**Product:** a self-driving electric carrier that straddles one vine row and sprays both faces of it.

**Who needs it and why**
- Wine estates and viticulture stations that now spray with a tractor and driver.
- They want less soil packing and nobody near the spray.

**Work**
- Rows 2.2 m apart. Vines up to 1.9 m tall and 0.6 m thick.
- Wet the foliage from 0.9 to 1.8 m, with 3 l/min in all at 4 bar.
- Carry 420 kg of spray liquid.
- Travel at 5 km/h. Run 4 hours per charge in ordinary work.
- Climb 5° all day and 8° for a short pull. Work across 6°.
- Keep every wheel on the ground with one wheel 200 mm high or low.

**Limits**
- Gate and shed: 3.0 m wide, 3.3 m long, 2.8 m high.
- Mass: 450 kg dry, 900 kg full.
- Supply 48 V, 3,400 W rated power.
- Outdoors: rain, dust, shoots, spray liquid, hose washing (IP65).
- Stop functions to ISO 13849-1, PL d.

**Must fit**
- Wheels that any farm dealer stocks, with five bolts on 112 mm or four on 100 mm.

**Volume and cost**
- 20 a year.
- Build cost under €30,000.

**Maker**
- A small farm-machinery builder with a general metal shop: machining, sheet and tube work, welding, painting and electrical assembly. Outside suppliers offer castings, forgings, mouldings, extrusions, gears, springs, heat treatment, plating and circuit boards.

The designer's answer:

**What the vineyard asks**

1. **Load cases.** I set a dry budget of 336 kg; the pieces add up to about 391 kg, so the full machine weighs 811 kg, or 7,956 N. I assume a rolling resistance of 0.10 on soft ground.
   - 5° climb: 7,956 × (0.087 + 0.10) = 1,490 N.
   - 8° climb: 7,956 × (0.139 + 0.10) = 1,900 N.
   - Structural worst case: both casters are stopped by a furrow while the drives pull at their peak.

**Getting over the row**

2. **Portal with a wheel at each corner.** Two side frames run in the alleys and join only above the vines. With rows 2.2 m apart, a 2,200 mm track puts the drive wheels in mid-alley. The top frame's underside is at 2,200 mm; the laser scanner below it leaves 2,100 mm.

3. **Two driven wheels in front, two free casters behind.** Four driven and steered wheels would grip better, but would need two more drives and four steering units. I left them out for the cost limit, without costing them. The front wheels steer by their speed difference.

4. **Rear axle on a pendulum.** A rigid frame lifts a wheel on uneven ground, and four sprung legs need guides and springs. One passive pivot does the job, but it must sit above the vines, at 2,326 mm. It swings 6° each way onto rubber buffers. Across the drive track that is 2,200 × sin 6° = 230 mm.

**Where 420 kg of liquid goes**

5. **Two tanks, 250 and 170 litres.** The pendulum carries no roll moment, so the drive wheels take all the side imbalance.
   - All the liquid on one side, midway along: 420 × 9.81 × 0.97 / 2.2 = 1,817 N moves across, leaving under 300 N on the light wheel. It could not steer.
   - Split, with the small tank centred 380 mm behind the drive axle: 80 × 9.81 × 0.97 / 2.2 = 346 N moves. The wheels carry about 2,700 and 1,950 N.
   - A motor valve draws from either tank to keep the levels together. The safety controller stops the drives if they differ by more than a tenth of the tank height.

**The tall lever at the back**

6. **Two pivots 350 mm apart.** The peak pull is 504 N m / 0.37 m = 1,362 N per wheel. Applied at both casters, it gives 2 × 1,362 × 2.326 = 6.3 kN m at the pivots. One bearing cannot hold that. Two share it as 6.3 / 0.35 = 18 kN each, near 20 kN with the weight. UCP209 pillow blocks carry 21.3 kN static.

7. **Spine 100 × 60 × 6 mm, laid flat.** Its section modulus is about 30,400 mm³, so the same moment gives 208 MPa. The rear wheels' load adds to it, for an estimated 233 MPa in all, in S355. Laid flat, it keeps the pivots and the height low.

8. **Rear portal.** Its cross beams are 60 × 60 × 3 mm with tapered cover plates; its legs have a 2 mm wall. Each leg has a brace sideways and a strut toward the diagonal tie, because a bare leg would bend under the caster's push.

9. **Side frames.** Lower beams are 120 × 60 × 2 mm, front posts and front member 80 × 60 × 2 mm. Thin walls serve the mass limit, but with full tanks across 8° and a rut pushing on one wheel, a 1.5 mm front post could yield locally at its head gusset's tip. The 2 mm wall is about 1.3 times as strong, for some 5 kg more in posts and member. Gussets stiffen the front posts at head and foot.

**Wheels and torque**

10. **Drives.** A 5 N m, 3,000 rpm motor with a 70:1 planetary reducer at 90 % gives 315 N m rated and 504 N m peak.
    - 5° needs 1,490 × 0.37 / 2 = 276 N m; 8° needs 352 N m.
    - The reducer is rated at 340 N m, with 610 N m peak.
    - Speed is 43 rpm, or 6.0 km/h.
    - The 6 N m brake holds 420 N m at the wheel before gear losses; standing on 8° needs 205 N m.
    - The wheel sits 100 mm outside its mounting plate. A splined shaft in two 32007 taper rollers carries it, so the reducer sees only torque.

11. **Casters.** Each kingpin runs in two taper rollers in a sleeve that comes out of the leg as a unit. A slanted arm gives 178 mm of trail. Both hubs take the stocked wheel patterns.

**Spray, power and stopping**

12. **Sprayer.** Eight 0.45 l/min nozzles take 3.6 l/min at 4 bar, and two tank agitators 3.9. A 10 l/min pump covers both. The right side's hoses cross above the row in clips.

13. **Supply.** Four 12.8 V, 80 Ah batteries in series hold 4,096 Wh, two in a tray on each side. Charging stops at 90 %, to leave room for downhill braking.

14. **Stop chain.** Two stop buttons and four radars feed a safety controller. It opens two contactors in series, removes drive torque so that the brakes close, and shuts the booms.

15. **Leads.** They lie outside the tubes, under ties and trunking lids, and those that run to the flat control box on top end in plugs there. No lead passes through a frame hole, so each can be changed whole. The motor leads pass the edge of the hood's roof, where bare sheet could chafe them until they short and burn, so a rubber strip is glued over that edge. All plugs but the two antenna ones are keyed against swapping.

**Making twenty a year**

- Frame: sawn tube and laser-cut plate, MAG welded in jigs. Twenty machines cannot repay dies or casting patterns. Joints are therefore butts, simple mitres and a few coped or notched ends.
- Pins, shafts, hubs and sleeves: turned, with the main bearing seats on shafts ground.
- Trays, hoods and box: laser-cut and folded aluminium.
- Tanks, wheels, motors, reducers, pillow blocks, valves and electronics: bought.
- The frame is painted after welding, with seats masked.

**Assembly and service**

1. Weld the top frame, then stand the side frames at the track and weld them on. Weld the rear portal separately. Paint.
2. Slide the pillow blocks onto their pins, lower the portal and bolt it down.
3. Fit the casters, drives, hoods and wheels.
4. Fit trays, control box and sensors; lay on the leads.
5. Fit pump, booms, tanks and hoses, then the batteries with the isolator open. Close the ties and trunking lids.
6. Test brakes and stops with the wheels raised.

For towing, a lever on each motor frees its brake, and the drives stay dead until both levers are back.

**Check against the brief**

- Rows, vine size: met on the level; 2.10 m high, 1.07 m between nozzle tips. Turned casters reach 1.66 m from the row's middle, or about 1.87 m with a drive wheel 200 mm high; the next foliage starts at 1.9 m, so the margin there is thin: steering must be shown to hold 0.03 m, or the casters kept from turning in the row.
- Foliage 0.9 to 1.8 m: met by geometry on the level; the cones reach 0.82 to 2.00 m on a leaf face 0.3 m from the middle. Across 6° the booms lean up to 1.8 × sin 6° = 0.19 m toward one face, 0.23 m away, and the cones there no longer meet. The machine must steer about 0.15 m uphill to centre them; that has to be tested.
- 3 l/min: met, 3.6.
- 420 kg: both tanks hold it; the frame needs a load test.
- 5 km/h: met, 6.0.
- 4 hours: missed on soft ground, where a full machine at 5 km/h needs 7,956 × 0.10 × 1.39 = 1,100 W at the wheels alone; to be tested on firm ground. It holds only below 3,690 / 4 = 920 W average. With drive losses, pump and electronics, and at the 870 kg that the changes may bring, it draws about 1,190 / 0.8 + 220 + 100 = 1,800 W, so batteries charged to 90 % must hold 4 × 1,800 / 0.9 = 8,000 Wh. They cost about 33 kg and tray space, so the trays must be worked out anew.
- Climbing: torque met for 8°, 377 of 504 N m even at 870 kg, but to be tested for 5° all day: with the changes the full machine may weigh 870 kg, which takes 870 × 9.81 × 0.187 × 0.37 / 2 = 295 of the 315 N m rated. Grip to be tested, since a climb takes weight off the front wheels.
- Across 6°: to be tested; I estimate 7° at the worst tank levels.
- 200 mm unevenness: met, 230 mm.
- Gate and shed: length met, 2.93 m; height met, 2.49 m at full swing. Width is 2.67 m with the casters trailing, about 2.8 m at full swing, but missed at 3.3 m with both turned outward, so it must enter gates forwards. To back out of the shed it needs a lock that holds both casters trailing; locked, it only runs straight. Its pins and their seats take the tyres' side push, and must be worked out with the casters.
- Mass: to be weighed again with the changes; now 391 and 811 kg before cables and hoses, 55 kg over my own budget. The larger batteries take about 33 of the 59 kg left under the dry limit; cables, hoses, blocks and walls must share the other 26.
- 48 V: met. 3,400 W: met by the ratings of two 1,570 W motors and a 220 W pump, 3,360 W; met at the batteries by a setting, since losses and electronics would bring it to 80 A, or 3,840 W. Each motor controller is set to draw at most 1,540 W for long: 2 × 1,540 + 220 + 100 = 3,400 W. That costs some speed uphill: at rated torque a motor would draw 1,776 W, so 6.0 × 1,540 / 1,776 = 5.2 km/h is left.
- IP65: to be tested, above all the control box's lid seal, and the batteries, pump, charge socket, reducers, buttons and antennas, which have no stated rating.
- PL d: to be validated, once each stop function's failure rates and fault detection are worked out.
- Wheel patterns: met, 5 × 112 and 4 × 100 mm; whether dealers stock the 17 inch lug wheel must be asked.
- Less soil packing, nobody near the spray: not shown; ground pressure must be measured against a tractor's, and self-driving tested in the row.
- Cost: not costed; parts and hours must be added up against the €30,000 before release. Passive casters, the passive pendulum, sawn tube and bought units serve it.

**Weak spots I must mend**

- The pillow blocks have little reserve, and I estimate up to 345 MPa at the ends of the rear members. Deep cross furrows must be taken at a crawl. Larger blocks and thicker member walls must be worked out for a furrow struck at 5 km/h, and the spine, middle posts, rear portal and casters checked for the same blow; they cost mass and height.
- With full tanks across 8° and a rut pushing on one wheel, the front post is weakest at its head gusset's tip. Inspect there. The front member meets the posts at that gusset, so it must be checked for the same load.

To the buyer: the model that follows doesn't have these changes yet. I won't release it for building until the pillow blocks and rear members are mended, the spine, middle posts, front member, rear portal and casters are checked, and the larger batteries and caster lock are in.

design.py (build123d, millimetres) builds the pieces and their assembly, and ends with product, the parts list, where each made piece names the folder of its shop programs. Its other words: bodies: what moves as one, the first standing still; joins: how the copies of a body hold; joints: a tree, each at 0 in the pose drawn; stops: copies that meet at the end of a range; couples: gears, screws, belts and cables; rolls: how it runs on the floor; cables: drawn only; order: each copy with the way it comes from, and how far; show: about six seconds of the product at work; along: threaded on before the wire is fixed; carries: the load of its use; yearly: how many are made in a year; spec: the ratings, loads, sizes and flows of such a product; drives: what moves each axis; tools: tool points with their payload. Part 1 of 5:

FILE: design.py
"""X runs rearward from the drive axle, y to its right, z up."""

import math

from build123d import *


def sin(a): return math.sin(math.radians(a))
def cos(a): return math.cos(math.radians(a))
def tan(a): return math.tan(math.radians(a))


SIDES = (-1, 1)  # left, right
X, Y, Z = Vector(1, 0, 0), Vector(0, 1, 0), Vector(0, 0, 1)
CHAMFER = 1
EDGE_BREAK = 0.3  # on the cut edges that a hand meets, where a piece is too large to tumble
FINE_PITCH = 1.5

# ---------------------------------------------------------------- cold-formed tube, EN 10219 and EN 10305-5: width, depth, wall
POST_TUBE = (80, 60, 2)
FRONT_TUBE = POST_TUBE  # front posts and front member
BEAM_TUBE = (120, 60, 2)
MEMBER_TUBE = POST_TUBE
RAIL_TUBE = (80, 40, 1.5)
LIGHT_TUBE = (60, 60, 2)
LEG_TUBE = LIGHT_TUBE
NOSE_TUBE = (60, 60, 2.5)
MEDIUM_TUBE = (60, 60, 3)
HEAVY_TUBE = (60, 60, 4)
SPINE_TUBE = (60, 100, 6)  # lies flat
ARM_TUBE = (50, 50, 3)
SMALL_TUBE = (40, 40, 1.5)
SLIM_TUBE = (25, 25, 1.5)
BRACE_TUBE = (50, 40, 1.5)
STRUT_TUBE = (50, 50, 2)
STOP_TUBE = (50, 50, 2.5)
VENT_D, DRAIN_INSET = 5, 20  # lets the gas out of a tube that is welded shut; at the tip of a brace or strut it drains it too
PLUG_LIP, PLUG_DEPTH, PLUG_GRIP = 3, 8, 0.08  # a plug's ribs are drawn as one skirt, as squeezed
CAP_T = 3  # welded caps stiffen the tube ends that take a corner's moment
THIN_CAP_T = 2  # on the front posts' heads and the yokes' inner ends
CLEARANCE = {3: 3.2, 4: 4.5, 5: 5.5, 6: 6.6, 8: 9, 10: 11, 12: 13}  # holes for screws
RIVET_NUT = {5: (7, 12), 8: (11, 16)}  # thread: hole, length; drawn without the bulge that setting raises
WASHER = {5: (5.3, 10, 1), 6: (6.4, 12, 1.6), 8: (8.4, 16, 1.6), 14: (15, 28, 2.5), 20: (21, 37, 3)}  # ISO 7089: bore, outside, thickness

# ---------------------------------------------------------------- main frame
CLEAR_HEIGHT = 2200
TRACK = 2200
SIDE_OUT = 1000  # outer faces of posts and lower beams
SIDE_Y = SIDE_OUT - POST_TUBE[1] / 2
SIDE_IN = SIDE_OUT - POST_TUBE[1]
TOP = CLEAR_HEIGHT + POST_TUBE[1]
TOP_Z = (CLEAR_HEIGHT + TOP) / 2
FRONT_X, MIDDLE_X, REAR_X = 40, 1110, 1640  # the three cross members
FRAME_END = REAR_X + POST_TUBE[0] / 2
BEAM_LOW = 690
BEAM_TOP = BEAM_LOW + BEAM_TUBE[0]
BEAM_Z = (BEAM_LOW + BEAM_TOP) / 2
BEAM_START, RAIL_START = -90, -60
SPINE_HALF, NOSE_HALF, MIDDLE_HALF = SPINE_TUBE[1] / 2, NOSE_TUBE[1] / 2, LIGHT_TUBE[0] / 2
NOSE_START, SPINE_START, SPINE_END = FRONT_X + POST_TUBE[0] / 2, MIDDLE_X + MIDDLE_HALF, 2190  # the nose runs through to the spine; a middle member butts on each side of it, and the three close the spine's end
GUSSET_T, KNEE, FOOT_GUSSET = 2, (285, 235), (80, 70)  # legs of the gussets at a front post's head and foot
COPE = 5  # a rear member's top and bottom walls reach this far over the spine's corners
JOINT_PLATE = (58, 420, 3, 20, 120)  # across the spine, above and below: width, length, thickness, tip, taper
TOW_EYE, TOW_X, TOW_HOLE = (140, 70, 6), -125, 30  # on each lower beam's inner face

# ---------------------------------------------------------------- pendulum axle
SEAT = (54, 196, 12)
BLOCK_RISE, BLOCK_BOLTS, BLOCK_HOLE, BLOCK_FOOT, BLOCK_RING = 54, 146, 17, (190, 20, 54), 49.2  # pillow block UCP209, 21.3 kN static
BLOCK_THREAD = 14  # the bolt that a UCP209 takes
PIVOT_Z = TOP + SEAT[2] + BLOCK_RISE
PORTAL_TUBE = MEDIUM_TUBE[0]
PORTAL_LOW = PIVOT_Z - PORTAL_TUBE / 2
AXLE_X, FORE_X = 2100, 1750  # the rear and the forward beam
AXLE_HALF, LEG_Y = 1260, 1200
TIE_ANGLE = 45
DOUBLER = (44, 1100, 10, 12, 520)  # on the rear beam, above and below: width, length, thickness, tip, taper
FORE_DOUBLER = (42, 1200, 8, 12, 560)  # likewise on the forward beam
PIN_D, PIN_ROOT_D, PIN_COLLAR_D, PIN_COLLAR = 45, 40, 52, 8
BLOCK_OFFSET = PORTAL_TUBE / 2 + PIN_COLLAR + BLOCK_RING / 2
WELD_PLAY, WELD_PROUD, PILOT_PLAY = 0.25, 4, 0.2
SWING = 6
BUFFER, STOP_LENGTH = (50, 20), 185  # swing stops: a rubber buffer on a tube under each rear member
STOP_Y = ((PIVOT_Z - CLEAR_HEIGHT - BUFFER[1]) * cos(SWING) - PORTAL_TUBE / 2) / sin(SWING) - BUFFER[0] / 2
LEG_FOOT, FOOT_LENGTH, FOOT_BORE = 660, 110, 55.5  # each leg ends in a length of thick tube, bored H8 for the swivel sleeve
BRACE_ANGLE, BRACE_SPREAD, BRACE_SHIFT = 12, 330, 6  # under the rear beam: lean, distance from the leg at its head, set rearward
STRUT_ANGLE, STRUT_SPREAD, STRUT_SHIFT = 16, 450, 14.5  # under the diagonal tie: set outward, so that its foot passes the brace's
FORE_HALF = LEG_Y - (AXLE_X - FORE_X) + STRUT_SHIFT / cos(TIE_ANGLE)  # each tie lies centred on its strut's head, and covers all of it
MITRE_PLATE = (PORTAL_TUBE, 65, 3)  # welded in between the forward beam and each tie, it keeps both square; the seam is ground flush under the strut
MITRE_BACK = MITRE_PLATE[2] / 2 / cos(TIE_ANGLE / 2)  # what it takes off each tube
FORE_END = FORE_HALF - MITRE_BACK

# ---------------------------------------------------------------- casters
CASTER_R, CASTER_WIDTH = 280, 274
CASTER_RIM_D, CASTER_RIM_WIDTH, CASTER_FLANGE = 254, 203, 15
CASTER_PCD, CASTER_BOLTS, CASTER_PILOT = 100, 4, 60
CASTER_SLOTS, CASTER_HOLE = (104, 36, 10), 12  # in the disc, between the bolts: radius, arc and width of the slots; a small hole
KNOBS, KNOB_HEIGHT, CASTER_SHOULDER, TYRE_WALL = 20, 14, 50, 7  # tread
YOKE_Z, YOKE_OUT, YOKE_IN = 595, 40, 225
YOKE_LOW = YOKE_Z - MEDIUM_TUBE[0] / 2
ARM_Y, ARM_ANGLE, ARM_TAIL = 185, 32, 45
ARM_GUSSET, ARM_GUSSET_X = (70, 40), 10  # in the corner of yoke and arm: its legs, and its place behind the kingpin
TRAIL = (YOKE_LOW - CASTER_R) * tan(ARM_ANGLE)
ARM_LENGTH = (YOKE_LOW - CASTER_R) / cos(ARM_ANGLE)
LOWER_BEARING, UPPER_BEARING = (30, 55, 17), (25, 47, 15)  # taper rollers 32006 and 32005
KINGPIN_ROOT_D, KINGPIN_STEP = 38, 100
SWIVEL_SEAL = (KINGPIN_ROOT_D, LOWER_BEARING[1], 7)
SLIP = 0.04  # off the shaft of a sliding fit
SLEEVE_D, SLEEVE_LENGTH, SLEEVE_WAIST, SLEEVE_HEAD = FOOT_BORE - SLIP, 150, 36, (68, 30)
SLEEVE_FIT, SLEEVE_NOSE_D = 128, 53  # above its fit the sleeve clears the leg's butt weld
SLEEVE_Z = LEG_FOOT - SLEEVE_HEAD[1]
SWIVEL_LOW, SWIVEL_HIGH = SWIVEL_SEAL[2] + 1, SLEEVE_LENGTH - UPPER_BEARING[2]  # undersides of the bearings in the sleeve
SLEEVE_SCREW_Z, NIPPLE_Z, CAGE_RELIEF = 70, 85, 3
STUB_ROOT_D, AXLE_THREAD, AXLE_THREAD_LENGTH = 32, 20, 31
AXLE_WASHER = WASHER[AXLE_THREAD]
HUB_BEARING = (25, 52, 15)  # 6205-2RS
HUB_IN, HUB_OUT, HUB_D, HUB_WAIST, HUB_FLANGE = -64, 8, 62, 46, (126, 12)  # from the wheel's middle plane
HUB_BEARING_Z = (-62, -17)
CAP_GROOVE = (53.2, 2, 2)  # for the dust cap's bead: diameter, start, width
DISC_T = 4
WHEEL_BOLT, WHEEL_BOLT_LENGTH = 12, 14  # M12 x 1.5; its length past the wheel's face
CONE_SEAT = (14, 22, 2, 8)  # 60 degree seat of a wheel bolt: small and large diameter, its start, and the top of its boss

# ---------------------------------------------------------------- wheel drives; z runs outward from the motor plate's outer face
DRIVE_R, DRIVE_WIDTH = 370, 160
DRIVE_RIM_D, DRIVE_RIM_WIDTH, DRIVE_FLANGE = 432, 124, 19
DRIVE_PCD, DRIVE_BOLTS, DRIVE_PILOT = 112, 5, 67
LUGS, LUG_HEIGHT, DRIVE_SHOULDER = 18, 24, 30  # tread
LUG_ROWS = [(-8, -7, 0.2, 30), (32, 0, 2, 36), (DRIVE_WIDTH / 2, 5, 13, 50)]  # across, degrees round, top and root under the crown
WHEEL_Z = TRACK / 2 - SIDE_OUT
PLATE_T, PLATE_R, PLATE_BORE = 10, 85, 90  # motor plate
PLATE_TOP = BEAM_LOW - DRIVE_R
PLATE_WINDOW = (116, 200, 190)  # width, height, centre above the axle
MOUNT_PCD, MOUNT_BOLTS = 125, 6
RIB_T, RIB_X, RIB_SIZE = 6, 80, (48, 12, 100)  # width at head and foot, length of the taper
WHEEL_BEARING = (35, 62, 18)  # taper roller 32007
WHEEL_SEAL = (45, WHEEL_BEARING[1], 8)
WHEEL_BEARING_Z = (-5, 66)  # the inner one is flush with the housing, so that a hook spanner reaches its nut
HOUSING_LENGTH, HOUSING_D, HOUSING_WAIST, HOUSING_FLANGE, HOUSING_SPIGOT = 93, 84, 55, (150, 14), 5
COLLAR_Z = WHEEL_BEARING_Z[1] + WHEEL_BEARING[2]
HUB_SEAT_Z, HUB_FACE_Z, HUB_END_Z = 96, 150, 156
DRIVE_HUB_D, DRIVE_HUB_FLANGE = 54, (138, 12)
TAIL_Z, THREAD_Z, SHAFT_END_Z = -75, -16, HUB_END_Z - 2
HUB_PILOT, HUB_SPLINE_Z = (38, 108), 115  # diameter and end of the pilot that centres the hub; where the hub's teeth start
LOCK_NUT = (52, 8)  # KM7, M35 x 1.5
TAB_WASHER, TAB_SLOT = (57, 1.25), (6, 14.5)  # MB7: diameter, thickness; the shaft's slot for its tab: width, floor
TAIL_SPLINE, HUB_SPLINE = (26, 32, 6), (28, 34, 7)  # DIN ISO 14, flank-centred: minor and major diameter, tooth width
SPLINE_TEETH, SPLINE_RELIEF = 6, 0.3  # off the shaft's major diameter
SPLINE_PLAY = 0.12  # off the shaft's teeth and minor diameter; within the standard's sliding fit, H11/d10
SPLINE_RUNS = {TAIL_SPLINE: (TAIL_Z - 4, THREAD_Z - 8), HUB_SPLINE: (HUB_SPLINE_Z - 0.5, SHAFT_END_Z + 4)}  # where the grooves have their full width
END_PLATE = (50, 10)
RATIO, MOTOR_RPM, MOTOR_TORQUE, MOTOR_PEAK, GEAR_EFFICIENCY = 70, 3000, 5, 8, 0.9
REDUCER_D, REDUCER_END = 130, -160
MOTOR_SQUARE, MOTOR_LENGTH, MOTOR_BOLTS, MOTOR_FLANGE, MOTOR_PILOT, MOTOR_SHAFT = 110, 155, 92, 12, 95, 19
MOTOR_END = REDUCER_END - MOTOR_LENGTH
MOTOR_CAP = (104, 75)
MOTOR_PLUGS = (MOTOR_END + 22, MOTOR_END - 45)  # power, signal
PLUG_TOP, PLUG_THREAD = 85, 12
ANGLE_PLUGS = {"Motor plug": (23, 28, 20, 50), "Encoder plug": (17, 21, 45, 40)}  # thread, body, height of the elbow, its reach
RELEASE_Y, RELEASE_STEM, RELEASE_REACH = 38, 8, 65  # the brake's hand release, on the motor's cap
RELEASE_SWITCH, RELEASE_CAM = (11, 9, 20), 7  # under the cap; a cam on the lever's stem holds it closed only while the brake can act
HOOD_T, HOOD_R, HOOD_TOP, HOOD_HEIGHT, HOOD_LENGTH, HOOD_EAR = 1.5, 2, 520, 150, 350, 46  # keeps shoots off the motor and its cables
HOOD_WIDTH, HOOD_START = 2 * (RIB_X + HOOD_T) + RIB_T, RIB_SIZE[0] + 2  # its roof starts this far from the motor plate
HOOD_SCREW_OUT, HOOD_SCREW_Z = 18, (425, 500)
HOOD_EXIT_X, HOOD_EXIT_Y = (20, 42), 962  # where the motor's two leads rise past its roof
HOOD_STRIP = (140, 8, 1.5)  # rubber over the roof's edge there: length, grip, thickness

# ---------------------------------------------------------------- batteries
TRAY_X, TRAY_LENGTH, TRAY_DEPTH, TRAY_LOW = 675, 430, 222, 370
TRAY_LIP, TRAY_BACK, TRAY_T, TRAY_R = 150, 405, 2, 4
TRAY_BOLTS = (-200, 0, 200)  # the outer ones stand beside the cheeks, which carry the floor
TRAY_WASHER = (8.4, 24, 2)  # ISO 7093
BATTERY, BATTERY_LID = (210, 206, 262), 22
BATTERY_Y, BATTERY_GAP = TRAY_DEPTH / 2 + 2, 1
BATTERY_TOP = TRAY_LOW + TRAY_T + BATTERY[2]
BATTERY_PAD, BATTERY_PAD_Z = (180, 120, 6), 80  # squeezed between the batteries and each cheek
HANDLE, HANDLE_WELL = (130, 22, 20), (100, 60, 14)  # carrying handle, and the finger well under it
POLE_Y, POLE_HEIGHT, LUG_REACH = 55, 8, 38
LASHING = (25, 1.5)
ISOLATOR_X, CHARGE_X = 1020, 1180  # on the right beam's outer face, reached from the alley
ISOLATOR_SCREWS, CHARGE_SCREWS = 84, 56
ISOLATOR, CHARGE_SOCKET = (66, 66, 42), (38, 48, 28)
LEAD_GLAND, ISOLATOR_GLANDS = (20, 16), 32  # under both: diameter, length; the distance of the isolator's two

# ---------------------------------------------------------------- tank and sprayer
TANK_X, TANK_LENGTH, TANK_HALF, TANK_HEIGHT, TANK_WALL = 1190, 770, 255, 725, 5
TANK_BULGE, TANK_SHOULDER, TANK_HEEL, TANK_END_R, TANK_GROOVE = 1400, 120, 55, 50, 3
TANK_LEAN, TANK_FLAT = 11, 10  # how far the flanks lean in at shoulder and heel; the flats between their arcs
STRAP_X = (935, 1405)
STRAP_WIDTH, STRAP_T, STRAP_DROP, GROOVE_WIDTH = 45, 0.8, 60, 60  # the drop is the straight below the flank
DRAW_BLADE, DRAW_D, DRAW_LENGTH = (18, 2.4, 45), 8, 75  # a draw bolt on each end of a strap
BEARER_WIDTH, BEARER_T, BEARER_FLAT, BEARER_R, BEARER_TIP, BEARER_HOLE = 50, 10, 150, 25, 20, 10  # its ends are bent square to the draw bolts
BEARER_END, BEARER_ROOT = 30, 40  # it narrows to this width, from this far off its middle, as its moment falls
PAD = (BEARER_WIDTH, 280, 3, BEARER_END, 100)
TANK_Z = BEAM_TOP + BEARER_T + PAD[2]
NECK_D, NECK_HEIGHT, LID_WALL, LID_HEIGHT, LID_RIBS = 250, 40, 11, 62, 24
TANK_GRIP = (50, 160, 25)  # a recess in the lower edge of each end: depth, width, height
TANK_BOSS = (-60, 570, 50)  # domed blank port on the outer flank: along, up, diameter
RIGHT_X, RIGHT_LENGTH, RIGHT_STRAPS = 380, 540, 190  # the rest of the spray liquid stands over the right drive wheel
SPIGOTS = {-1: {"outlet": (310, 85), "agitator": (-10, 140), "drain": (-315, 140), "return": (140, 140)},  # in each tank's floor: along it, toward the row
           1: {"outlet": (50, 85), "agitator": (-90, 140), "drain": (125, 140)}}
SENDER_AT, SENDER_BOSS, SENDER_THREAD = (0, 85), (32, 10), 16  # a level sender in each floor
SPIGOT_D, SPIGOT_PITCH, SPIGOT_BORE, SPIGOT_LENGTH = 33.2, 25.4 / 11, 19, 23  # G1
PUMP_X, PUMP_SCREWS = 1020, (90, 92)
PUMP_AXIS, PUMP_HEAD, PUMP_ENDS = 55, 95, (-85, 145)
SELECTOR_X, SELECTOR_SCREWS, SELECTOR_FOOT = 1265, 60, 30  # it joins the pump to one tank or the other; its screws lie this far under its ports
LINE_Z, REGULATOR_SCREWS = 770, 76  # the pressure lines; their regulator is on the left middle post's inner face
RETURN_OUT = SPIGOTS[-1]["return"][1] - POST_TUBE[1] / 2
JET_OUT, FEED_OUT, REGULATOR_END = 133, 156, 205  # the regulator's ports, from the post
HOSE, SUCTION_HOSE = (8, 14), (13, 19)  # bore, outside
CLIP_T, CLIP_TAB, CLIP_Y = 1.5, 10, (200, 750)  # a clip's band, from its screw to its hose, and the clips on the rear members
CLIP_Z, BEAM_CLIP_X, CLIP_INSET = (1000, 1600, 2100), (1000, 1380), 8  # on the middle posts and the right beam, set toward the row
SPRAY_X, SPRAY_Z, SPRAY_LENGTH, SPRAY_INSET = 1628, 940, 370, 30  # a boom's clips sit this far from the ends of its arm and its post
BOOM_POST, CLIP_SPACER = 410, (5.3, 12, 3)  # the post stands on the arm's flat, and a spacer brings its clip in line
BOOM_TUBE, BOOM_LOW, BOOM_LENGTH, BOOM_PORT = (20, 1.5), 820, 1080, 6
NOZZLE_Z, NOZZLE_PITCH, NOZZLE_COUNT = 1020, 260, 4  # their 80 degree cones overlap on a leaf wall from 0.8 to 2 m

# ---------------------------------------------------------------- control box and sensors
BOX_X, BOX_LENGTH, BOX_WIDTH, BOX_HEIGHT, BOX_T, BOX_R = 510, 420, 620, 123, 2, 3
BAR, BAR_X = (30, 540, 5), (-150, 170)
BOX_Z = TOP + BAR[2]
STUD_D, STUD_LENGTH = 6, 20  # clinched into the floor, so that no open hole passes through it
FOOT_STUDS, DECK_STUDS = [(x, y) for x in BAR_X for y in (-250, 250)], [(i * 175, j * 275) for i in SIDES for j in SIDES]
GLAND_WALL_T, SOCKET_PITCH, SOCKET_ROWS, SOCKET_REACH = 5, 23, (86, 40), 12  # even places in the high row, odd ones in the low row
CONNECTORS = {"Signal": (16, 12, 16, 48), "Aerial": (16, 12, 16, 40), "Power": (20, 23, 28, 65), "Battery": (20, 23, 28, 65)}  # panel thread, coupling thread, plug's diameter and reach
SOCKETS = {  # kind, place from the middle, and the angle from the master key to the code key: no plug enters another circuit's socket
    "Left plus": ("Battery", -6, 40), "Left minus": ("Battery", -8, 60), "Right minus": ("Battery", 6, 80), "Right plus": ("Battery", 8, 100),
    "Left motor": ("Power", -4, 120), "Right motor": ("Power", 4, 140), "Charge line": ("Power", 10, 160), "Pump": ("Power", -10, 180),
    "Left signal": ("Signal", -5, 40), "Right signal": ("Signal", 5, 60), "Left station": ("Signal", -9, 80), "Right station": ("Signal", 9, 100),
    "Left radar": ("Signal", -3, 120), "Right radar": ("Signal", 3, 140), "Camera": ("Signal", -2, 160), "Laser": ("Signal", 2, 180),
    "Antenna": ("Aerial", -7, None), "Satellite": ("Aerial", -11, None)}
SOCKET_AT = {name: (k * SOCKET_PITCH, SOCKET_ROWS[k % 2]) for name, (_, k, _) in SOCKETS.items()}
SOUNDER_AT, SOUNDER, SOUNDER_THREAD = (0, SOCKET_ROWS[0]), (32, 16), 20  # between the sockets
LID_SKIRT, LID_PLAY, GASKET_T, GASKET_SQUEEZE, GASKET_WIDTH = 21, 2, 6, 2, 14
PILLAR, LID_HOLE, LID_WASHER = (10, 120), 8, (6.4, 16, 2)  # the lid is screwed down onto four pillars, which set the gasket's squeeze
BACKPLATE = (390, 590, 5)
WINDOWS = [(-162, 0, 50, 490), (105, -85, 80, 130), (105, 222, 80, 70), (-50, 55, 70, 100), (-50, -91, 70, 90)]  # in it, where nothing needs cooling: place, size
DECK_Z = BOX_Z + BOX_T + BACKPLATE[2]
EAR_T, EAR = 3.5, 12
DEVICES = {"Motor controller": ((130, 110, 30), [(-50, -215), (-50, 215)]),  # size, places on the backplate
           "Contactor": ((90, 50, 30), [(-50, -120), (-50, -62)]),
           "Distribution block": ((90, 130, 28), [(-50, 55)]),
           "Pump fuse": ((50, 24, 20), [(-50, 140)]),
           "Converter": ((100, 80, 32), [(105, -205)]),
           "Computer": ((110, 110, 38), [(105, 45)]),
           "Router": ((90, 60, 28), [(105, 140)]),
           "Safety controller": ((100, 90, 42), [(105, 222)])}
BOARD, BOARD_AT, BOARD_HOLES, STANDOFF = (110, 120, 1.6), (105, -85), (100, 110), 8
BOARD_PLUGS = {"supply": (-30, -49), "pump": (-42, -38), "right station": (-42, -25), "left station": (-42, -8), "safety": (-42, 14), "drives": (-42, 36), "computer": (-22, 49)}
STATION_X, STATION_Z, STATION, STATION_SCREWS = 20, 1660, (72, 175, 60), 110
BUTTONS = (50, 0, -50)  # stop, reset, pump
CAMERA_Z, CAMERA, CAMERA_SCREWS = 2115, (46, 56, 50), 76
RADAR_Z, RADAR, RADAR_YAW = 1000, (56, 56, 28), 10  # on the front face of each front post, turned this far away from the row
REAR_RADAR_X, REAR_RADAR_SCREWS, REAR_YAW, REAR_TILT = 1550, 60, 45, 15  # under each lower beam, looking rearward, outward and up over its caster
PORT = (12, 12)  # a sensor's cable port: diameter, length
LASER_X, LASER_D, LASER_HEIGHT, LASER_SCREWS = 170, 76, 100, 104
MAST_Y, MAST_D, MAST_LENGTH, MAST_THREAD, MAST_RUN_OUT = -215, 20, 160, (15.875, 22), 5  # 5/8-11 UNC, the survey antenna mount
MAST_PITCH = 25.4 / 11
STUB_X = -35

# ---------------------------------------------------------------- harness: it lies outside the tubes, so that each lead goes on and comes off with its plugs
TIE, TIE_Y, TIE_X = (5, 1.2), (590, 400, 270), (215, 340)
BEAM_TIES, ARM_TIE_Y = {-1: (*TIE_X, 900, 1450), 1: (120, 340, 900, 1450)}, 760
TRUNKING, TRUNKING_X, TRUNKING_LOW, TRUNKING_WALL = (1000, 60, 25), 36, 1070, 1.5  # up each front post's inner face
TRUNKING_SCREWS, TRUNKING_LIP, TRUNKING_BARB = (50, 500, 950), 2, 0.5
JUNCTION, JUNCTION_SCREWS, JUNCTION_X, JUNCTION_Z = (70, 30, 20), 40, {-1: 700, 1: 240}, 793  # on each lower beam's inner face
LEAD_D, LEAD_GAP, ENTRY_X = 10, 0.25, 385  # the battery leads pass under a lower beam here
RIBBON = {-1: {"Camera": 5, "Left radar": 5, "Left motor": 12, "Left signal": 8, "Left plus": LEAD_D, "Left minus": LEAD_D, "Pump": LEAD_D},  # side by side, from the front
          1: {"Right radar": 5, "Right motor": 12, "Right signal": 8, "Right minus": LEAD_D, "Right plus": LEAD_D, "Charge line": LEAD_D}}
RIBBON_OUT, RIBBON_T, RISE_X = 11, 12.5, 150  # off a post's face; its thickness under a tie; where its leads rise to the box
POWER_LANES, THIN_LANES = (716, 727, 738), {"radar": 773.5, "section": 778.5, "selector": 783, "level": 787.5}  # along a lower beam's inner face


# ================================================================ helpers
def at(origin, z=Z, x=None):
    """A place: where a piece's origin, its z axis and its x axis lie."""
    return Plane(origin=origin, z_dir=z, x_dir=x).location


def ring_of(pcd, count, start=0):
    return [(pcd / 2 * cos(start + 360 * k / count), pcd / 2 * sin(start + 360 * k / count)) for k in range(count)]


def corners_of(a, b):
    return [(i * a / 2, j * b / 2) for i in SIDES for j in SIDES]


def half_section(points):
    """The sketch that a round piece is revolved from; points are (diameter, z)."""
    with BuildSketch(Plane.XZ) as section:
        with BuildLine():
            Polyline([(d / 2, z) for d, z in points], close=True)
        make_face()
    return section.sketch


def rod(d, start, end, centre=(0, 0), mode=Mode.ADD):
    """Adds a cylinder along z to the piece that is being built."""
    with Locations((*centre, (start + end) / 2)):
        Cylinder(d / 2, abs(end - start), mode=mode)


def block(size, start, centre=(0, 0), mode=Mode.ADD):
    with Locations((*centre, start + size[2] / 2)):
        Box(*size, mode=mode)


def spout(d, start, way, length, mode=Mode.ADD):
    with Locations(at(Vector(start) + Vector(way) * length / 2, way)):
        Cylinder(d / 2, length, mode=mode)


def hexagon(across_flats, z, mode=Mode.ADD):
    with BuildSketch(Plane.XY.offset(z), mode=Mode.PRIVATE) as sketch:
        RegularPolygon(across_flats / 2, 6, major_radius=False)
    return Plane.XY.offset(z) * sketch.sketch_local


def border_of(faces):
    """The edges round these faces, without their round holes."""
    edges = [edge for face in faces for edge in face.edges()]
    return [edge for edge in edges if edges.count(edge) == 1 and not edge.is_closed]


def cut_edges(piece, thickness):
    """Where the broad faces of a plate or a folded sheet meet its narrow, cut sides."""
    return border_of(face for face in piece.faces() if 2 * face.area > thickness * sum(edge.length for edge in face.edges()))


def deburred(blank, thickness):
    with BuildPart() as plate:
        add(blank)
        chamfer(cut_edges(plate, thickness), EDGE_BREAK)
    return plate.part


def wall_hole(tube, face, z, d, across=0):
    """A hole through one wall of a tube: its mouth, its way in, its diameter and depth."""
    out = {"+X": X, "-X": -X, "+Y": Y, "-Y": -Y}[face]
    mouth = Vector(out.X * tube[0] / 2 + abs(out.Y) * across, out.Y * tube[1] / 2 + abs(out.X) * across, z)
    return mouth, -out, d, tube[2] + 1


def corner_radius(wall):
    return (2 if wall <= 6 else 1.5) * wall


def clip_loop(d):
    """The middle of a clip's loop for this diameter: how far from its screw, and off the tube."""
    return d / 2 + CLIP_TAB, d / 2 + CLIP_T + 0.5


def sawn_tube(tube, length, start=0, end=0, holes=()):
    """A tube along z from 0, its ends mitred about y."""
    width, depth, wall = tube
    with BuildPart() as piece:
        with BuildSketch(Plane.XY.offset(-width)):
            RectangleRounded(width, depth, corner_radius(wall))
            RectangleRounded(width - 2 * wall, depth - 2 * wall, corner_radius(wall) - wall, mode=Mode.SUBTRACT)
        extrude(amount=length + 2 * width)
        split(bisect_by=Plane((0, 0, 0), z_dir=(-sin(start), 0, cos(start))), keep=Keep.TOP)
        split(bisect_by=Plane((0, 0, length), z_dir=(-sin(end), 0, cos(end))), keep=Keep.BOTTOM)
        for mouth, way, d, deep in holes:
            spout(d, mouth, way, deep, Mode.SUBTRACT)
    return piece.part


# ================================================================ tubes: section, length, mitres at start and end, holes
NUT5, NUT8 = RIVET_NUT[5][0], RIVET_NUT[8][0]
ROOT_HOLE, MEMBER_START = PIN_ROOT_D + WELD_PLAY, SPINE_HALF - COPE
POST_LENGTH = TOP - BEAM_TOP
BEAM_LENGTH = REAR_X - POST_TUBE[0] / 2 - BEAM_START
BOOM_CLIP_Y = SIDE_IN - SPRAY_LENGTH + SPRAY_INSET
BOOM_X, BOOM_Y = SPRAY_X + SMALL_TUBE[0] / 2 + clip_loop(BOOM_TUBE[0])[1], BOOM_CLIP_Y - clip_loop(BOOM_TUBE[0])[0]
BOOM_PORTS = [NOZZLE_Z + k * NOZZLE_PITCH - BOOM_LOW for k in range(NOZZLE_COUNT)]
REAR_RADAR_EARS = [(i * REAR_RADAR_SCREWS / 2 * cos(REAR_YAW), i * REAR_RADAR_SCREWS / 2 * sin(REAR_YAW)) for i in SIDES]  # rearward, outward


def unit_holes(tube, face, z, pitch, across=0):
    """Two rivet nuts for a unit."""
    return [wall_hole(tube, face, z + s * pitch / 2, NUT5, across) for s in SIDES]


def beam_holes(s):
    """For a lower beam's tray, junction box and rear radar; its +y face is toward the row."""
    return ([wall_hole(BEAM_TUBE, "-Y", TRAY_X + x - BEAM_START, NUT8) for x in TRAY_BOLTS]
            + unit_holes(BEAM_TUBE, "+Y", JUNCTION_X[s] - BEAM_START, JUNCTION_SCREWS, s * (JUNCTION_Z - BEAM_Z))
            + [wall_hole(BEAM_TUBE, "-X" if s > 0 else "+X", REAR_RADAR_X + x - BEAM_START, NUT5, -y) for x, y in REAR_RADAR_EARS])


def post_holes(s, *sensors):
    """For a front post's trunking and station, and for the sensors at these heights."""
    return ([wall_hole(FRONT_TUBE, "+Y", TRUNKING_LOW + z - BEAM_TOP, NUT5, s * (FRONT_X - TRUNKING_X)) for z in TRUNKING_SCREWS]
            + unit_holes(FRONT_TUBE, "-Y", STATION_Z - BEAM_TOP, STATION_SCREWS, s * (FRONT_X - STATION_X))
            + [hole for z in sensors for hole in unit_holes(FRONT_TUBE, "+X" if s > 0 else "-X", z - BEAM_TOP, CAMERA_SCREWS)])


def clip_holes(s):
    return [wall_hole(POST_TUBE, "-X", z - BEAM_LOW, NUT5, -s * CLIP_INSET) for z in CLIP_Z]


BRACE_LENGTH = (BRACE_SPREAD - LEG_TUBE[0] / 2) / sin(BRACE_ANGLE) + BRACE_TUBE[0] / 2 / tan(BRACE_ANGLE) - 20
STRUT_LENGTH = (STRUT_SPREAD - LEG_TUBE[0] / 2 / cos(45)) / sin(STRUT_ANGLE) + STRUT_TUBE[0] / 2 / tan(STRUT_ANGLE) - 10
TUBES = {
    "rail": (RAIL_TUBE, FRAME_END - RAIL_START, 0, 0, []),
    "lower_beam": (BEAM_TUBE, BEAM_LENGTH, 0, 0, beam_holes(-1) + [wall_hole(BEAM_TUBE, "+Y", PUMP_X + x - BEAM_START, NUT5, z) for x, z in corners_of(*PUMP_SCREWS)]
                   + unit_holes(BEAM_TUBE, "+Y", SELECTOR_X - BEAM_START, SELECTOR_SCREWS, SELECTOR_FOOT)),
    "right_beam": (BEAM_TUBE, BEAM_LENGTH, 0, 0, beam_holes(1) + [wall_hole(BEAM_TUBE, "+X", x - BEAM_START, NUT5, CLIP_INSET) for x in BEAM_CLIP_X]
                   + unit_holes(BEAM_TUBE, "-Y", ISOLATOR_X - BEAM_START, ISOLATOR_SCREWS) + unit_holes(BEAM_TUBE, "-Y", CHARGE_X - BEAM_START, CHARGE_SCREWS)),
    "left_post": (FRONT_TUBE, POST_LENGTH, 0, 0, post_holes(-1, RADAR_Z, CAMERA_Z)),
    "right_post": (FRONT_TUBE, POST_LENGTH, 0, 0, post_holes(1, RADAR_Z)),
    "middle_post": (POST_TUBE, TOP - BEAM_LOW, 0, 0, clip_holes(-1) + unit_holes(POST_TUBE, "+Y", LINE_Z - BEAM_LOW, REGULATOR_SCREWS, BOOM_X - REAR_X)),
    "right_middle_post": (POST_TUBE, TOP - BEAM_LOW, 0, 0, clip_holes(1)),
    "front_member": (FRONT_TUBE, 2 * SIDE_IN, 0, 0, [wall_hole(FRONT_TUBE, "+Y", SIDE_IN, VENT_D)]),
    "middle_member": (LIGHT_TUBE, SIDE_OUT - NOSE_HALF, 0, 0, [wall_hole(LIGHT_TUBE, "-X", 200, VENT_D)]),
    "rear_member": (MEMBER_TUBE, SIDE_IN - MEMBER_START, 0, 0, [wall_hole(MEMBER_TUBE, "-X", y - MEMBER_START, NUT5) for y in CLIP_Y]),
    "stop_lug": (STOP_TUBE, STOP_LENGTH, 0, 0, [wall_hole(STOP_TUBE, "+X", FORE_X - REAR_X + MEMBER_TUBE[0] / 2, NUT8)]),
    "nose": (NOSE_TUBE, SPINE_START - NOSE_START, 0, 0, unit_holes(NOSE_TUBE, "-X", LASER_X - NOSE_START, LASER_SCREWS)),
    "spine": (SPINE_TUBE, SPINE_END - SPINE_START, 0, 0, []),
    "spray_arm": (SMALL_TUBE, SPRAY_LENGTH, 0, 0, [wall_hole(SMALL_TUBE, "+X", SPRAY_LENGTH - SPRAY_INSET, NUT5)]),
    "boom_post": (SLIM_TUBE, BOOM_POST, 0, 0, [wall_hole(SLIM_TUBE, "+X", BOOM_POST - SPRAY_INSET, NUT5)]),
    "axle_beam": (MEDIUM_TUBE, 2 * AXLE_HALF, 0, 0, [wall_hole(MEDIUM_TUBE, f, AXLE_HALF, ROOT_HOLE) for f in ("+X", "-X")]),
    "fore_beam": (MEDIUM_TUBE, 2 * FORE_END, TIE_ANGLE / 2, -TIE_ANGLE / 2, [wall_hole(MEDIUM_TUBE, f, FORE_END, ROOT_HOLE) for f in ("+X", "-X")]
                  + [wall_hole(MEDIUM_TUBE, "+Y", 100, VENT_D)]),
    "tie": (MEDIUM_TUBE, (AXLE_X - PORTAL_TUBE / 2 - FORE_X) / sin(TIE_ANGLE) - MITRE_BACK, TIE_ANGLE / 2, -TIE_ANGLE, []),
    "leg": (LEG_TUBE, PORTAL_LOW - LEG_FOOT - FOOT_LENGTH, 0, 0, []),
    "leg_foot": (HEAVY_TUBE, FOOT_LENGTH, 0, 0, [wall_hole(HEAVY_TUBE, f, SLEEVE_Z + SLEEVE_SCREW_Z - LEG_FOOT, 8.5) for f in ("+Y", "-Y")]
                 + [wall_hole(HEAVY_TUBE, "+X", SLEEVE_Z + NIPPLE_Z - LEG_FOOT, 14)]),
    "brace": (BRACE_TUBE, BRACE_LENGTH, BRACE_ANGLE, 0, [wall_hole(BRACE_TUBE, "-X", BRACE_LENGTH - DRAIN_INSET, VENT_D)]),
    "strut": (STRUT_TUBE, STRUT_LENGTH, STRUT_ANGLE, 0, [wall_hole(STRUT_TUBE, "-X", STRUT_LENGTH - DRAIN_INSET, VENT_D)]),
    "yoke": (MEDIUM_TUBE, YOKE_OUT + YOKE_IN, 0, 0, [wall_hole(MEDIUM_TUBE, f, YOKE_OUT, KINGPIN_ROOT_D + WELD_PLAY) for f in ("+X", "-X")]),
    "caster_arm": (ARM_TUBE, ARM_LENGTH + ARM_TAIL, -ARM_ANGLE, 0, [wall_hole(ARM_TUBE, f, ARM_LENGTH, STUB_ROOT_D + WELD_PLAY) for f in ("+Y", "-Y")]),
}


def make_rail(): return sawn_tube(*TUBES["rail"])
def make_lower_beam(): return sawn_tube(*TUBES["lower_beam"])
def make_right_beam(): return sawn_tube(*TUBES["right_beam"])
def make_left_post(): return sawn_tube(*TUBES["left_post"])
def make_right_post(): return sawn_tube(*TUBES["right_post"])
def make_middle_post(): return sawn_tube(*TUBES["middle_post"])
def make_right_middle_post(): return sawn_tube(*TUBES["right_middle_post"])
def make_front_member(): return sawn_tube(*TUBES["front_member"])
def make_middle_member(): return sawn_tube(*TUBES["middle_member"])
def make_stop_lug(): return sawn_tube(*TUBES["stop_lug"])
def make_nose(): return sawn_tube(*TUBES["nose"])
def make_spine(): return sawn_tube(*TUBES["spine"])
def make_spray_arm(): return sawn_tube(*TUBES["spray_arm"])
def make_boom_post(): return sawn_tube(*TUBES["boom_post"])
def make_axle_beam(): return sawn_tube(*TUBES["axle_beam"])
def make_fore_beam(): return sawn_tube(*TUBES["fore_beam"])
def make_tie(): return sawn_tube(*TUBES["tie"])
def make_leg(): return sawn_tube(*TUBES["leg"])
def make_yoke(): return sawn_tube(*TUBES["yoke"])
def make_caster_arm(): return sawn_tube(*TUBES["caster_arm"])


def make_rear_member():
    """Its side walls are coped to the spine's section, so that its top and bottom walls close on the spine's corners."""
    with BuildPart() as member:
        add(sawn_tube(*TUBES["rear_member"]))
        with BuildSketch(Plane.YZ), Locations((0, -MEMBER_START)):
            RectangleRounded(*SPINE_TUBE[:2], corner_radius(SPINE_TUBE[2]))
        extrude(amount=MEMBER_TUBE[0], both=True, mode=Mode.SUBTRACT)
    return member.part


def make_spray_boom():
    """Stainless tube, with a port toward +x under each nozzle."""
    d, wall = BOOM_TUBE
    with BuildPart() as boom:
        rod(d, 0, BOOM_LENGTH)
        rod(d - 2 * wall, 0, BOOM_LENGTH, mode=Mode.SUBTRACT)
        for z in BOOM_PORTS:
            spout(BOOM_PORT, (0, 0, z), X, d, Mode.SUBTRACT)
    return boom.part


def make_leg_foot():
    """The bore cuts a round seat into each of its four walls."""
    with BuildPart() as foot:
        add(sawn_tube(*TUBES["leg_foot"]))
        revolve(half_section([(0, 0), (FOOT_BORE + CHAMFER, 0), (FOOT_BORE, CHAMFER / 2), (FOOT_BORE, FOOT_LENGTH), (0, FOOT_LENGTH)]), Axis.Z, mode=Mode.SUBTRACT)
    return foot.part


def leg_seen_from(spread, angle, shift=0):
    """The leg's axis in a brace's own coordinates: it starts level with the brace's head and runs down."""
    return Plane(origin=(spread * cos(angle), shift, spread * sin(angle)), x_dir=(cos(angle), 0, sin(angle)), z_dir=(-sin(angle), 0, cos(angle)))


def make_brace():
    """Its foot is cut to a long taper that lies on the leg's inner face."""
    with BuildPart() as brace:
        add(sawn_tube(*TUBES["brace"]))
        with BuildSketch(leg_seen_from(BRACE_SPREAD, BRACE_ANGLE)):
            Rectangle(*LEG_TUBE[:2])
        extrude(amount=PORTAL_LOW, mode=Mode.SUBTRACT)
    return brace.part


def make_left_strut():
    """Its foot is notched to straddle the leg's corner; its tip stands clear of the weld."""
    with BuildPart() as strut:
        add(sawn_tube(*TUBES["strut"]))
        chamfer(strut.faces().sort_by(Axis.Z)[-1].edges(), EDGE_BREAK)
        with BuildSketch(leg_seen_from(STRUT_SPREAD, STRUT_ANGLE, -STRUT_SHIFT)):
            Rectangle(*LEG_TUBE[:2], rotation=45)
        extrude(amount=PORTAL_LOW, mode=Mode.SUBTRACT)
    return strut.part


def make_right_strut():
    return mirror(make_left_strut(), about=Plane.XZ)


def make_plug(tube):
    width, depth, wall = tube
    with BuildPart() as plug:
        with BuildSketch():
            RectangleRounded(width, depth, corner_radius(wall))
        extrude(amount=PLUG_LIP)
        chamfer(plug.edges().group_by(Axis.Z)[-1], CHAMFER)
        with BuildSketch():
            RectangleRounded(width - 2 * wall + PLUG_GRIP, depth - 2 * wall + PLUG_GRIP, corner_radius(wall) - wall + 0.5)
            RectangleRounded(width - 2 * wall - 4, depth - 2 * wall - 4, 1, mode=Mode.SUBTRACT)
        extrude(amount=-PLUG_DEPTH)
    return plug.part


# ================================================================ plates
def make_motor_plate():
    with BuildPart() as plate:
        with BuildSketch():
            Circle(PLATE_R)
            Rectangle(2 * PLATE_R, PLATE_TOP, align=(Align.CENTER, Align.MIN))
            with Locations((0, PLATE_WINDOW[2])):
                RectangleRounded(*PLATE_WINDOW[:2], 25, mode=Mode.SUBTRACT)
        extrude(amount=PLATE_T)
        rod(PLATE_BORE, 0, PLATE_T, mode=Mode.SUBTRACT)  # H8 pilot for housing and reducer
        with Locations(*ring_of(MOUNT_PCD, MOUNT_BOLTS)):
            Hole(CLEARANCE[10] / 2)
        chamfer(cut_edges(plate, PLATE_T), EDGE_BREAK)
    return plate.part


RIB_TAPS = [(HOOD_SCREW_OUT, z - BEAM_LOW, 6) for z in HOOD_SCREW_Z]


def make_motor_rib():
    head, foot, taper = RIB_SIZE
    with BuildPart() as rib:
        with BuildSketch():
            Polygon((0, 0), (0, -PLATE_TOP), (foot, -PLATE_TOP), (head, taper - PLATE_TOP), (head, 0), align=None)
        extrude(amount=RIB_T)
        for x, y, d in RIB_TAPS:
            rod(d, 0, RIB_T, (x, y), Mode.SUBTRACT)
        chamfer(cut_edges(rib, RIB_T), EDGE_BREAK)
    return rib.part


def tapered_strip(width, length, thickness, tip, taper):
    """A cover plate along y, narrowed at its ends so that its load fades out into the tube."""
    half = [(tip / 2, -length / 2), (width / 2, taper - length / 2), (width / 2, length / 2 - taper), (tip / 2, length / 2)]
    with BuildPart() as strip:
        with BuildSketch() as outline:
            Polygon(*half, *[(-x, -y) for x, y in half], align=None)
            fillet(outline.vertices(), tip / 3)
        extrude(amount=thickness)
    return strip.part


def make_joint_plate(): return deburred(tapered_strip(*JOINT_PLATE), JOINT_PLATE[2])
def make_axle_doubler(): return deburred(tapered_strip(*DOUBLER), DOUBLER[2])
def make_fore_doubler(): return deburred(tapered_strip(*FORE_DOUBLER), FORE_DOUBLER[2])


def make_tow_eye():
    """About its hole, which takes a shackle."""
    length, height, thickness = TOW_EYE
    with BuildPart() as eye:
        with BuildSketch():
            Circle(height / 2)
            Rectangle(length - height / 2, height, align=(Align.MIN, Align.CENTER))
            Circle(TOW_HOLE / 2, mode=Mode.SUBTRACT)
        extrude(amount=thickness)
    return eye.part


def gusset(legs):
    """A right-angled plate with blunted tips and a clipped corner that clears the weld there."""
    (a, b), tip = legs, 10
    with BuildPart() as plate:
        with BuildSketch():
            Polygon((tip, 0), (a, 0), (a, tip), (tip, b), (0, b), (0, tip), align=None)
        extrude(amount=GUSSET_T)
    return plate.part


def make_knee(): return gusset(KNEE)
def make_foot_gusset(): return gusset(FOOT_GUSSET)
def make_arm_gusset(): return gusset(ARM_GUSSET)


def drilled_plate(size, corner, holes=(), windows=()):
    """A flat plate about its middle; holes are (x, y, diameter), windows (x, y, length, width)."""
    with BuildPart() as plate:
        with BuildSketch():
            RectangleRounded(*size[:2], corner)
            for x, y, length, width in windows:
                with Locations((x, y)):
                    RectangleRounded(length, width, corner, mode=Mode.SUBTRACT)
        extrude(amount=size[2])
        for x, y, d in holes:
            with Locations((x, y)):
                Hole(d / 2)
    return plate.part


def tube_cap(tube, thickness):
    """It reaches to the middle of the tube's wall, and leaves a corner for the weld."""
    width, depth, wall = tube
    return drilled_plate((width - wall, depth - wall, thickness), 3)


def device_screws(name):
    return [(s * (DEVICES[name][0][0] + EAR) / 2, t * (DEVICES[name][0][1] / 2 - 10)) for s, t in ((-1, -1), (1, 1))]


DEVICE_SCREWS = [(x + u, y + v) for name, (_, spots) in DEVICES.items() for x, y in spots for u, v in device_screws(name)]
BOARD_POSTS = [(BOARD_AT[0] + x, BOARD_AT[1] + y) for x, y in corners_of(*BOARD_HOLES)]
SEAT_TAPS = [(0, s * BLOCK_BOLTS / 2, BLOCK_THREAD) for s in SIDES]
BACKPLATE_TAPS = [(x, y, 4) for x, y in DEVICE_SCREWS] + [(x, y, 3) for x, y in BOARD_POSTS]


def make_pivot_seat(): return drilled_plate(SEAT, 5, SEAT_TAPS)
def make_beam_cap(): return tube_cap(BEAM_TUBE, CAP_T)
def make_post_cap(): return tube_cap(POST_TUBE, CAP_T)
def make_head_cap(): return tube_cap(FRONT_TUBE, THIN_CAP_T)
def make_yoke_cap(): return tube_cap(MEDIUM_TUBE, THIN_CAP_T)
def make_mitre_plate(): return drilled_plate(MITRE_PLATE, corner_radius(MEDIUM_TUBE[2]), [(0, 0, VENT_D)])
def make_box_bar(): return deburred(drilled_plate(BAR, 5, [(0, y, STUD_D + 2) for _, y in FOOT_STUDS[:2]]), BAR[2])
def make_battery_pad(): return drilled_plate(BATTERY_PAD, 5)
def make_tank_pad(): return tapered_strip(*PAD)
def make_backplate(): return drilled_plate(BACKPLATE, 8, BACKPLATE_TAPS + [(x, y, CLEARANCE[STUD_D]) for x, y in DECK_STUDS], WINDOWS)
def make_board(): return drilled_plate(BOARD, 3, [(x, y, CLEARANCE[3]) for x, y in corners_of(*BOARD_HOLES)])

# ================================================================ folded sheet
def channel_section(width, left, right, t, r):
    """A U in the yz plane, standing on z = 0 and centred on y."""
    with BuildSketch(Plane.YZ) as section:
        high = max(left, right)
        Rectangle(width, high, align=(Align.CENTER, Align.MIN))
        fillet(section.vertices().group_by(Axis.Y)[0], r + t)
        with Locations((0, t)):
            RectangleRounded(width - 2 * t, 2 * high, r, align=(Align.CENTER, Align.MIN), mode=Mode.SUBTRACT)
        with Locations((-width / 2, left), (width / 2, right)):
            Rectangle(4 * t, high, align=(Align.CENTER, Align.MIN), mode=Mode.SUBTRACT)
    return section.sketch


TRAY_SLOT, TRAY_SLOT_Z = (LASHING[0] + 6, 6), TRAY_T + BATTERY[2] + LASHING[1] / 2
TRAY_HOLES = [(x, BEAM_Z - TRAY_LOW, CLEARANCE[8]) for x in TRAY_BOLTS]


def make_tray():
    """The tall wall, at -y, hangs on the lower beam."""
    with BuildPart() as tray:
        extrude(channel_section(TRAY_DEPTH, TRAY_BACK, TRAY_LIP, TRAY_T, TRAY_R), TRAY_LENGTH / 2, both=True)
        with BuildSketch(Plane.XZ.offset(TRAY_DEPTH / 2)):
            for x, z, d in TRAY_HOLES:
                with Locations((x, z)):
                    Circle(d / 2)
            with Locations((0, TRAY_SLOT_Z)):
                SlotOverall(*TRAY_SLOT)
        extrude(amount=-TRAY_T, mode=Mode.SUBTRACT)
        chamfer(cut_edges(tray, TRAY_T), EDGE_BREAK)
    return tray.part


def make_tray_cheek():
    half = TRAY_DEPTH / 2
    with BuildPart() as cheek:
        with BuildSketch() as outline:
            Polygon((-half, 0), (half, 0), (half, TRAY_LIP), (-half + 12, TRAY_BACK), (-half, TRAY_BACK), align=None)
            fillet(outline.vertices().group_by(Axis.Y)[0], TRAY_R + TRAY_T)
        extrude(amount=TRAY_T)
        chamfer(cut_edges(cheek, TRAY_T), EDGE_BREAK)
    return cheek.part


HOOD_RELIEF = HOOD_R + HOOD_T + 2  # the ears start below the bends
HOOD_HOLES = [(HOOD_LENGTH / 2 + HOOD_START - HOOD_SCREW_OUT, HOOD_TOP - z) for z in HOOD_SCREW_Z]


def make_motor_hood():
    """Drawn on its back; its ears, at +x, lie on the motor ribs. Open below and at the end, for air and for the brake release."""
    with BuildPart() as hood:
        extrude(channel_section(HOOD_WIDTH, HOOD_HEIGHT, HOOD_HEIGHT, HOOD_T, HOOD_R), HOOD_LENGTH / 2, both=True)
        for s in SIDES:
            block((HOOD_EAR, HOOD_T, HOOD_HEIGHT - HOOD_RELIEF), HOOD_RELIEF, ((HOOD_LENGTH + HOOD_EAR) / 2, s * (HOOD_WIDTH - HOOD_T) / 2))
        with Locations(*[at((x, 0, z), Y) for x, z in HOOD_HOLES]):
            Hole(CLEARANCE[6] / 2)
        chamfer(cut_edges(hood, HOOD_T), EDGE_BREAK)
    return hood.part


def make_hood_strip():
    """In the hood's coordinates, pushed over the edge of its roof."""
    (length, grip, t), edge = HOOD_STRIP, HOOD_LENGTH / 2
    with BuildPart() as strip:
        block((grip + t, length, HOOD_T + 2 * t), -t, (edge + (t - grip) / 2, 0))
        block((grip, length, HOOD_T), 0, (edge - grip / 2, 0), Mode.SUBTRACT)
    return strip.part


BOX_OUTSIDE, LID_X = BOX_LENGTH + GLAND_WALL_T + BOX_T, (BOX_T - GLAND_WALL_T) / 2  # length over the end walls, and its middle
LID_WIDTH, LID_LENGTH = (size + 2 * (BOX_T + LID_PLAY) for size in (BOX_WIDTH, BOX_OUTSIDE))
LID_BEND, LID_RELIEF = 2 * BOX_T, 1  # outside radius; how far a corner's notch runs past the bends
LID_TOP = BOX_HEIGHT + GASKET_T - GASKET_SQUEEZE + BOX_T


def make_box_body():
    with BuildPart() as body:
        extrude(channel_section(BOX_WIDTH, BOX_HEIGHT, BOX_HEIGHT, BOX_T, BOX_R), BOX_LENGTH / 2, both=True)
        with Locations(*FOOT_STUDS, *DECK_STUDS):
            Hole(STUD_D / 2)
        chamfer(cut_edges(body, BOX_T), EDGE_BREAK)
    return body.part


def box_end(thickness, holes=()):
    with BuildPart() as end:
        with BuildSketch() as outline:
            Rectangle(BOX_WIDTH, BOX_HEIGHT, align=(Align.CENTER, Align.MIN))
            fillet(outline.vertices().group_by(Axis.Y)[0], BOX_R + BOX_T)
        extrude(amount=thickness)
        for x, y, d in holes:
            with Locations((x, y)):
                Hole(d / 2)
        chamfer(cut_edges(end, thickness), EDGE_BREAK)
    return end.part


SOCKET_TAPS = [(*SOCKET_AT[name], CONNECTORS[kind][0]) for name, (kind, _, _) in SOCKETS.items()] + [(*SOUNDER_AT, SOUNDER_THREAD)]
LID_HOLES = [(x - LID_X, y) for x, y in DECK_STUDS]


def make_box_end(): return box_end(BOX_T)
def make_gland_wall(): return box_end(GLAND_WALL_T, SOCKET_TAPS)


def make_box_lid():
    """Drawn on its back. A skirt on all four sides keeps it stiff enough to squeeze the gasket; its corners are open."""
    notch = LID_BEND + LID_RELIEF
    with BuildPart() as lid:
        extrude(channel_section(LID_WIDTH, LID_SKIRT, LID_SKIRT, BOX_T, BOX_T), LID_LENGTH / 2 - notch, both=True)
        extrude(Rot(Z=90) * channel_section(LID_LENGTH, LID_SKIRT, LID_SKIRT, BOX_T, BOX_T), LID_WIDTH / 2 - notch, both=True)
        with Locations(*LID_HOLES):
            Hole(LID_HOLE / 2)
        chamfer(cut_edges(lid, BOX_T), EDGE_BREAK)
    return lid.part


def make_lid_gasket():
    length, width = LID_LENGTH - 2 * BOX_T, LID_WIDTH - 2 * BOX_T
    with BuildPart() as gasket:
        with BuildSketch():
            RectangleRounded(length, width, 2)
            RectangleRounded(length - 2 * GASKET_WIDTH, width - 2 * GASKET_WIDTH, 5, mode=Mode.SUBTRACT)
        extrude(amount=GASKET_T)
    return gasket.part


# ================================================================ tank and straps
FLANK_Y, FLANK_Z = TANK_HALF - TANK_BULGE * (1 - cos(TANK_LEAN)), TANK_BULGE * sin(TANK_LEAN)  # the upper end of a flank's arc, from its middle
TANK_WAIST = TANK_HEIGHT - FLANK_Z - TANK_FLAT * cos(TANK_LEAN) - TANK_SHOULDER * (1 - sin(TANK_LEAN))
CROWN_HALF = FLANK_Y - TANK_FLAT * sin(TANK_LEAN) - TANK_SHOULDER * cos(TANK_LEAN)
DRAW_WAY, BEARER_WAY = Vector(sin(TANK_LEAN), cos(TANK_LEAN)), Vector(cos(TANK_LEAN), -sin(TANK_LEAN))  # in the tank's section: up a draw bolt, out along a bearer's end
DRAW_AT = Vector(FLANK_Y, TANK_WAIST - FLANK_Z) - DRAW_WAY * STRAP_DROP + BEARER_WAY * (STRAP_T + DRAW_BLADE[1] / 2)  # the root of a draw bolt's blade
BEARER_KNEE = Vector(BEARER_FLAT, -PAD[2] - BEARER_T - BEARER_R) + DRAW_WAY * BEARER_R  # where the bend ends on a bearer's underside
BEARER_REACH, DRAW_GRIP = (DRAW_AT - BEARER_KNEE).dot(BEARER_WAY), (DRAW_AT - BEARER_KNEE).dot(DRAW_WAY)  # from there to the bolt, and up it to the blade


def flank(grow):
    """One side of the tank's section from the lower end of its bulge to the middle of its top, grown outward."""
    y, z = FLANK_Y + grow * cos(TANK_LEAN), FLANK_Z + grow * sin(TANK_LEAN)
    shoulder = (y - TANK_FLAT * sin(TANK_LEAN), TANK_WAIST + z + TANK_FLAT * cos(TANK_LEAN))
    with BuildLine(mode=Mode.PRIVATE) as side:
        ThreePointArc((y, TANK_WAIST - z), (TANK_HALF + grow, TANK_WAIST), (y, TANK_WAIST + z))
        Line((y, TANK_WAIST + z), shoulder)
        RadiusArc(shoulder, (CROWN_HALF, TANK_HEIGHT + grow), -(TANK_SHOULDER + grow))
        Line((CROWN_HALF, TANK_HEIGHT + grow), (0, TANK_HEIGHT + grow))
    return side.edges(), (y, TANK_WAIST - z)


def tank_section(grow, x):
    side, start = flank(grow)
    heel = (start[0] - (start[1] + grow) * tan(TANK_LEAN), -grow)
    with BuildSketch(Plane.YZ.offset(x)) as section:
        with BuildLine():
            add(side)
            Polyline(start, heel, (0, -grow))
            mirror(about=Plane.YZ)
        make_face()
        fillet([v for v in section.vertices().group_by(Axis.Y)[0] if abs(v.X) > 1], TANK_HEEL + grow)
    return section.sketch


def tank_solid(length, grow):
    half = length / 2 + grow - TANK_GROOVE
    with BuildPart() as solid:
        extrude(tank_section(grow, -half), 2 * half, dir=X)
        ends = solid.edges().group_by(Axis.X)
        fillet(ends[0] + ends[-1], TANK_END_R + grow - TANK_GROOVE)
        depth, width, height = TANK_GRIP
        with BuildSketch(Plane.YZ.offset(half - depth + TANK_GROOVE), Plane.YZ.offset(-half - depth - TANK_GROOVE)):
            RectangleRounded(width - 2 * grow, 2 * (height - grow), height / 2 - grow)
        extrude(amount=2 * depth, mode=Mode.SUBTRACT)
    return solid.part


def tank(length, straps, spigots):
    """Rotomoulded and grooved for its straps and bearers, with threaded spigots and a sender's boss in its floor."""
    boss_x, boss_z, boss_d = TANK_BOSS
    with BuildPart() as shell:
        add(tank_solid(length, TANK_GROOVE))
        for x in straps:
            block((GROOVE_WIDTH, 4 * TANK_HALF, 2 * TANK_HEIGHT), -50, (x, 0), Mode.SUBTRACT)
            extrude(tank_section(0, x - GROOVE_WIDTH / 2), GROOVE_WIDTH, dir=X)
        rod(NECK_D, TANK_HEIGHT - 1, TANK_HEIGHT + NECK_HEIGHT)
        for centre in spigots.values():
            rod(SPIGOT_D, -SPIGOT_LENGTH, 1, centre)
        spout(boss_d, (boss_x, -TANK_HALF + 40, boss_z), -Y, 40)
        fillet([e for e in shell.edges(Select.LAST).filter_by(GeomType.CIRCLE) if e.center().Y < 1 - TANK_HALF], 8)
        add(tank_solid(length, -TANK_WALL + 1), mode=Mode.SUBTRACT)
        rod(SENDER_BOSS[0], -SENDER_BOSS[1], 1, SENDER_AT)
        rod(NECK_D - 4 * TANK_WALL, TANK_HEIGHT - 20, TANK_HEIGHT + NECK_HEIGHT, mode=Mode.SUBTRACT)
        for centre in spigots.values():
            rod(SPIGOT_BORE, -SPIGOT_LENGTH, 20, centre, Mode.SUBTRACT)
        rod(SENDER_THREAD, -SENDER_BOSS[1], 20, SENDER_AT, Mode.SUBTRACT)
    return shell.part


def make_tank():
    """250 litres of spray liquid."""
    return tank(TANK_LENGTH, [x - TANK_X for x in STRAP_X], SPIGOTS[-1])
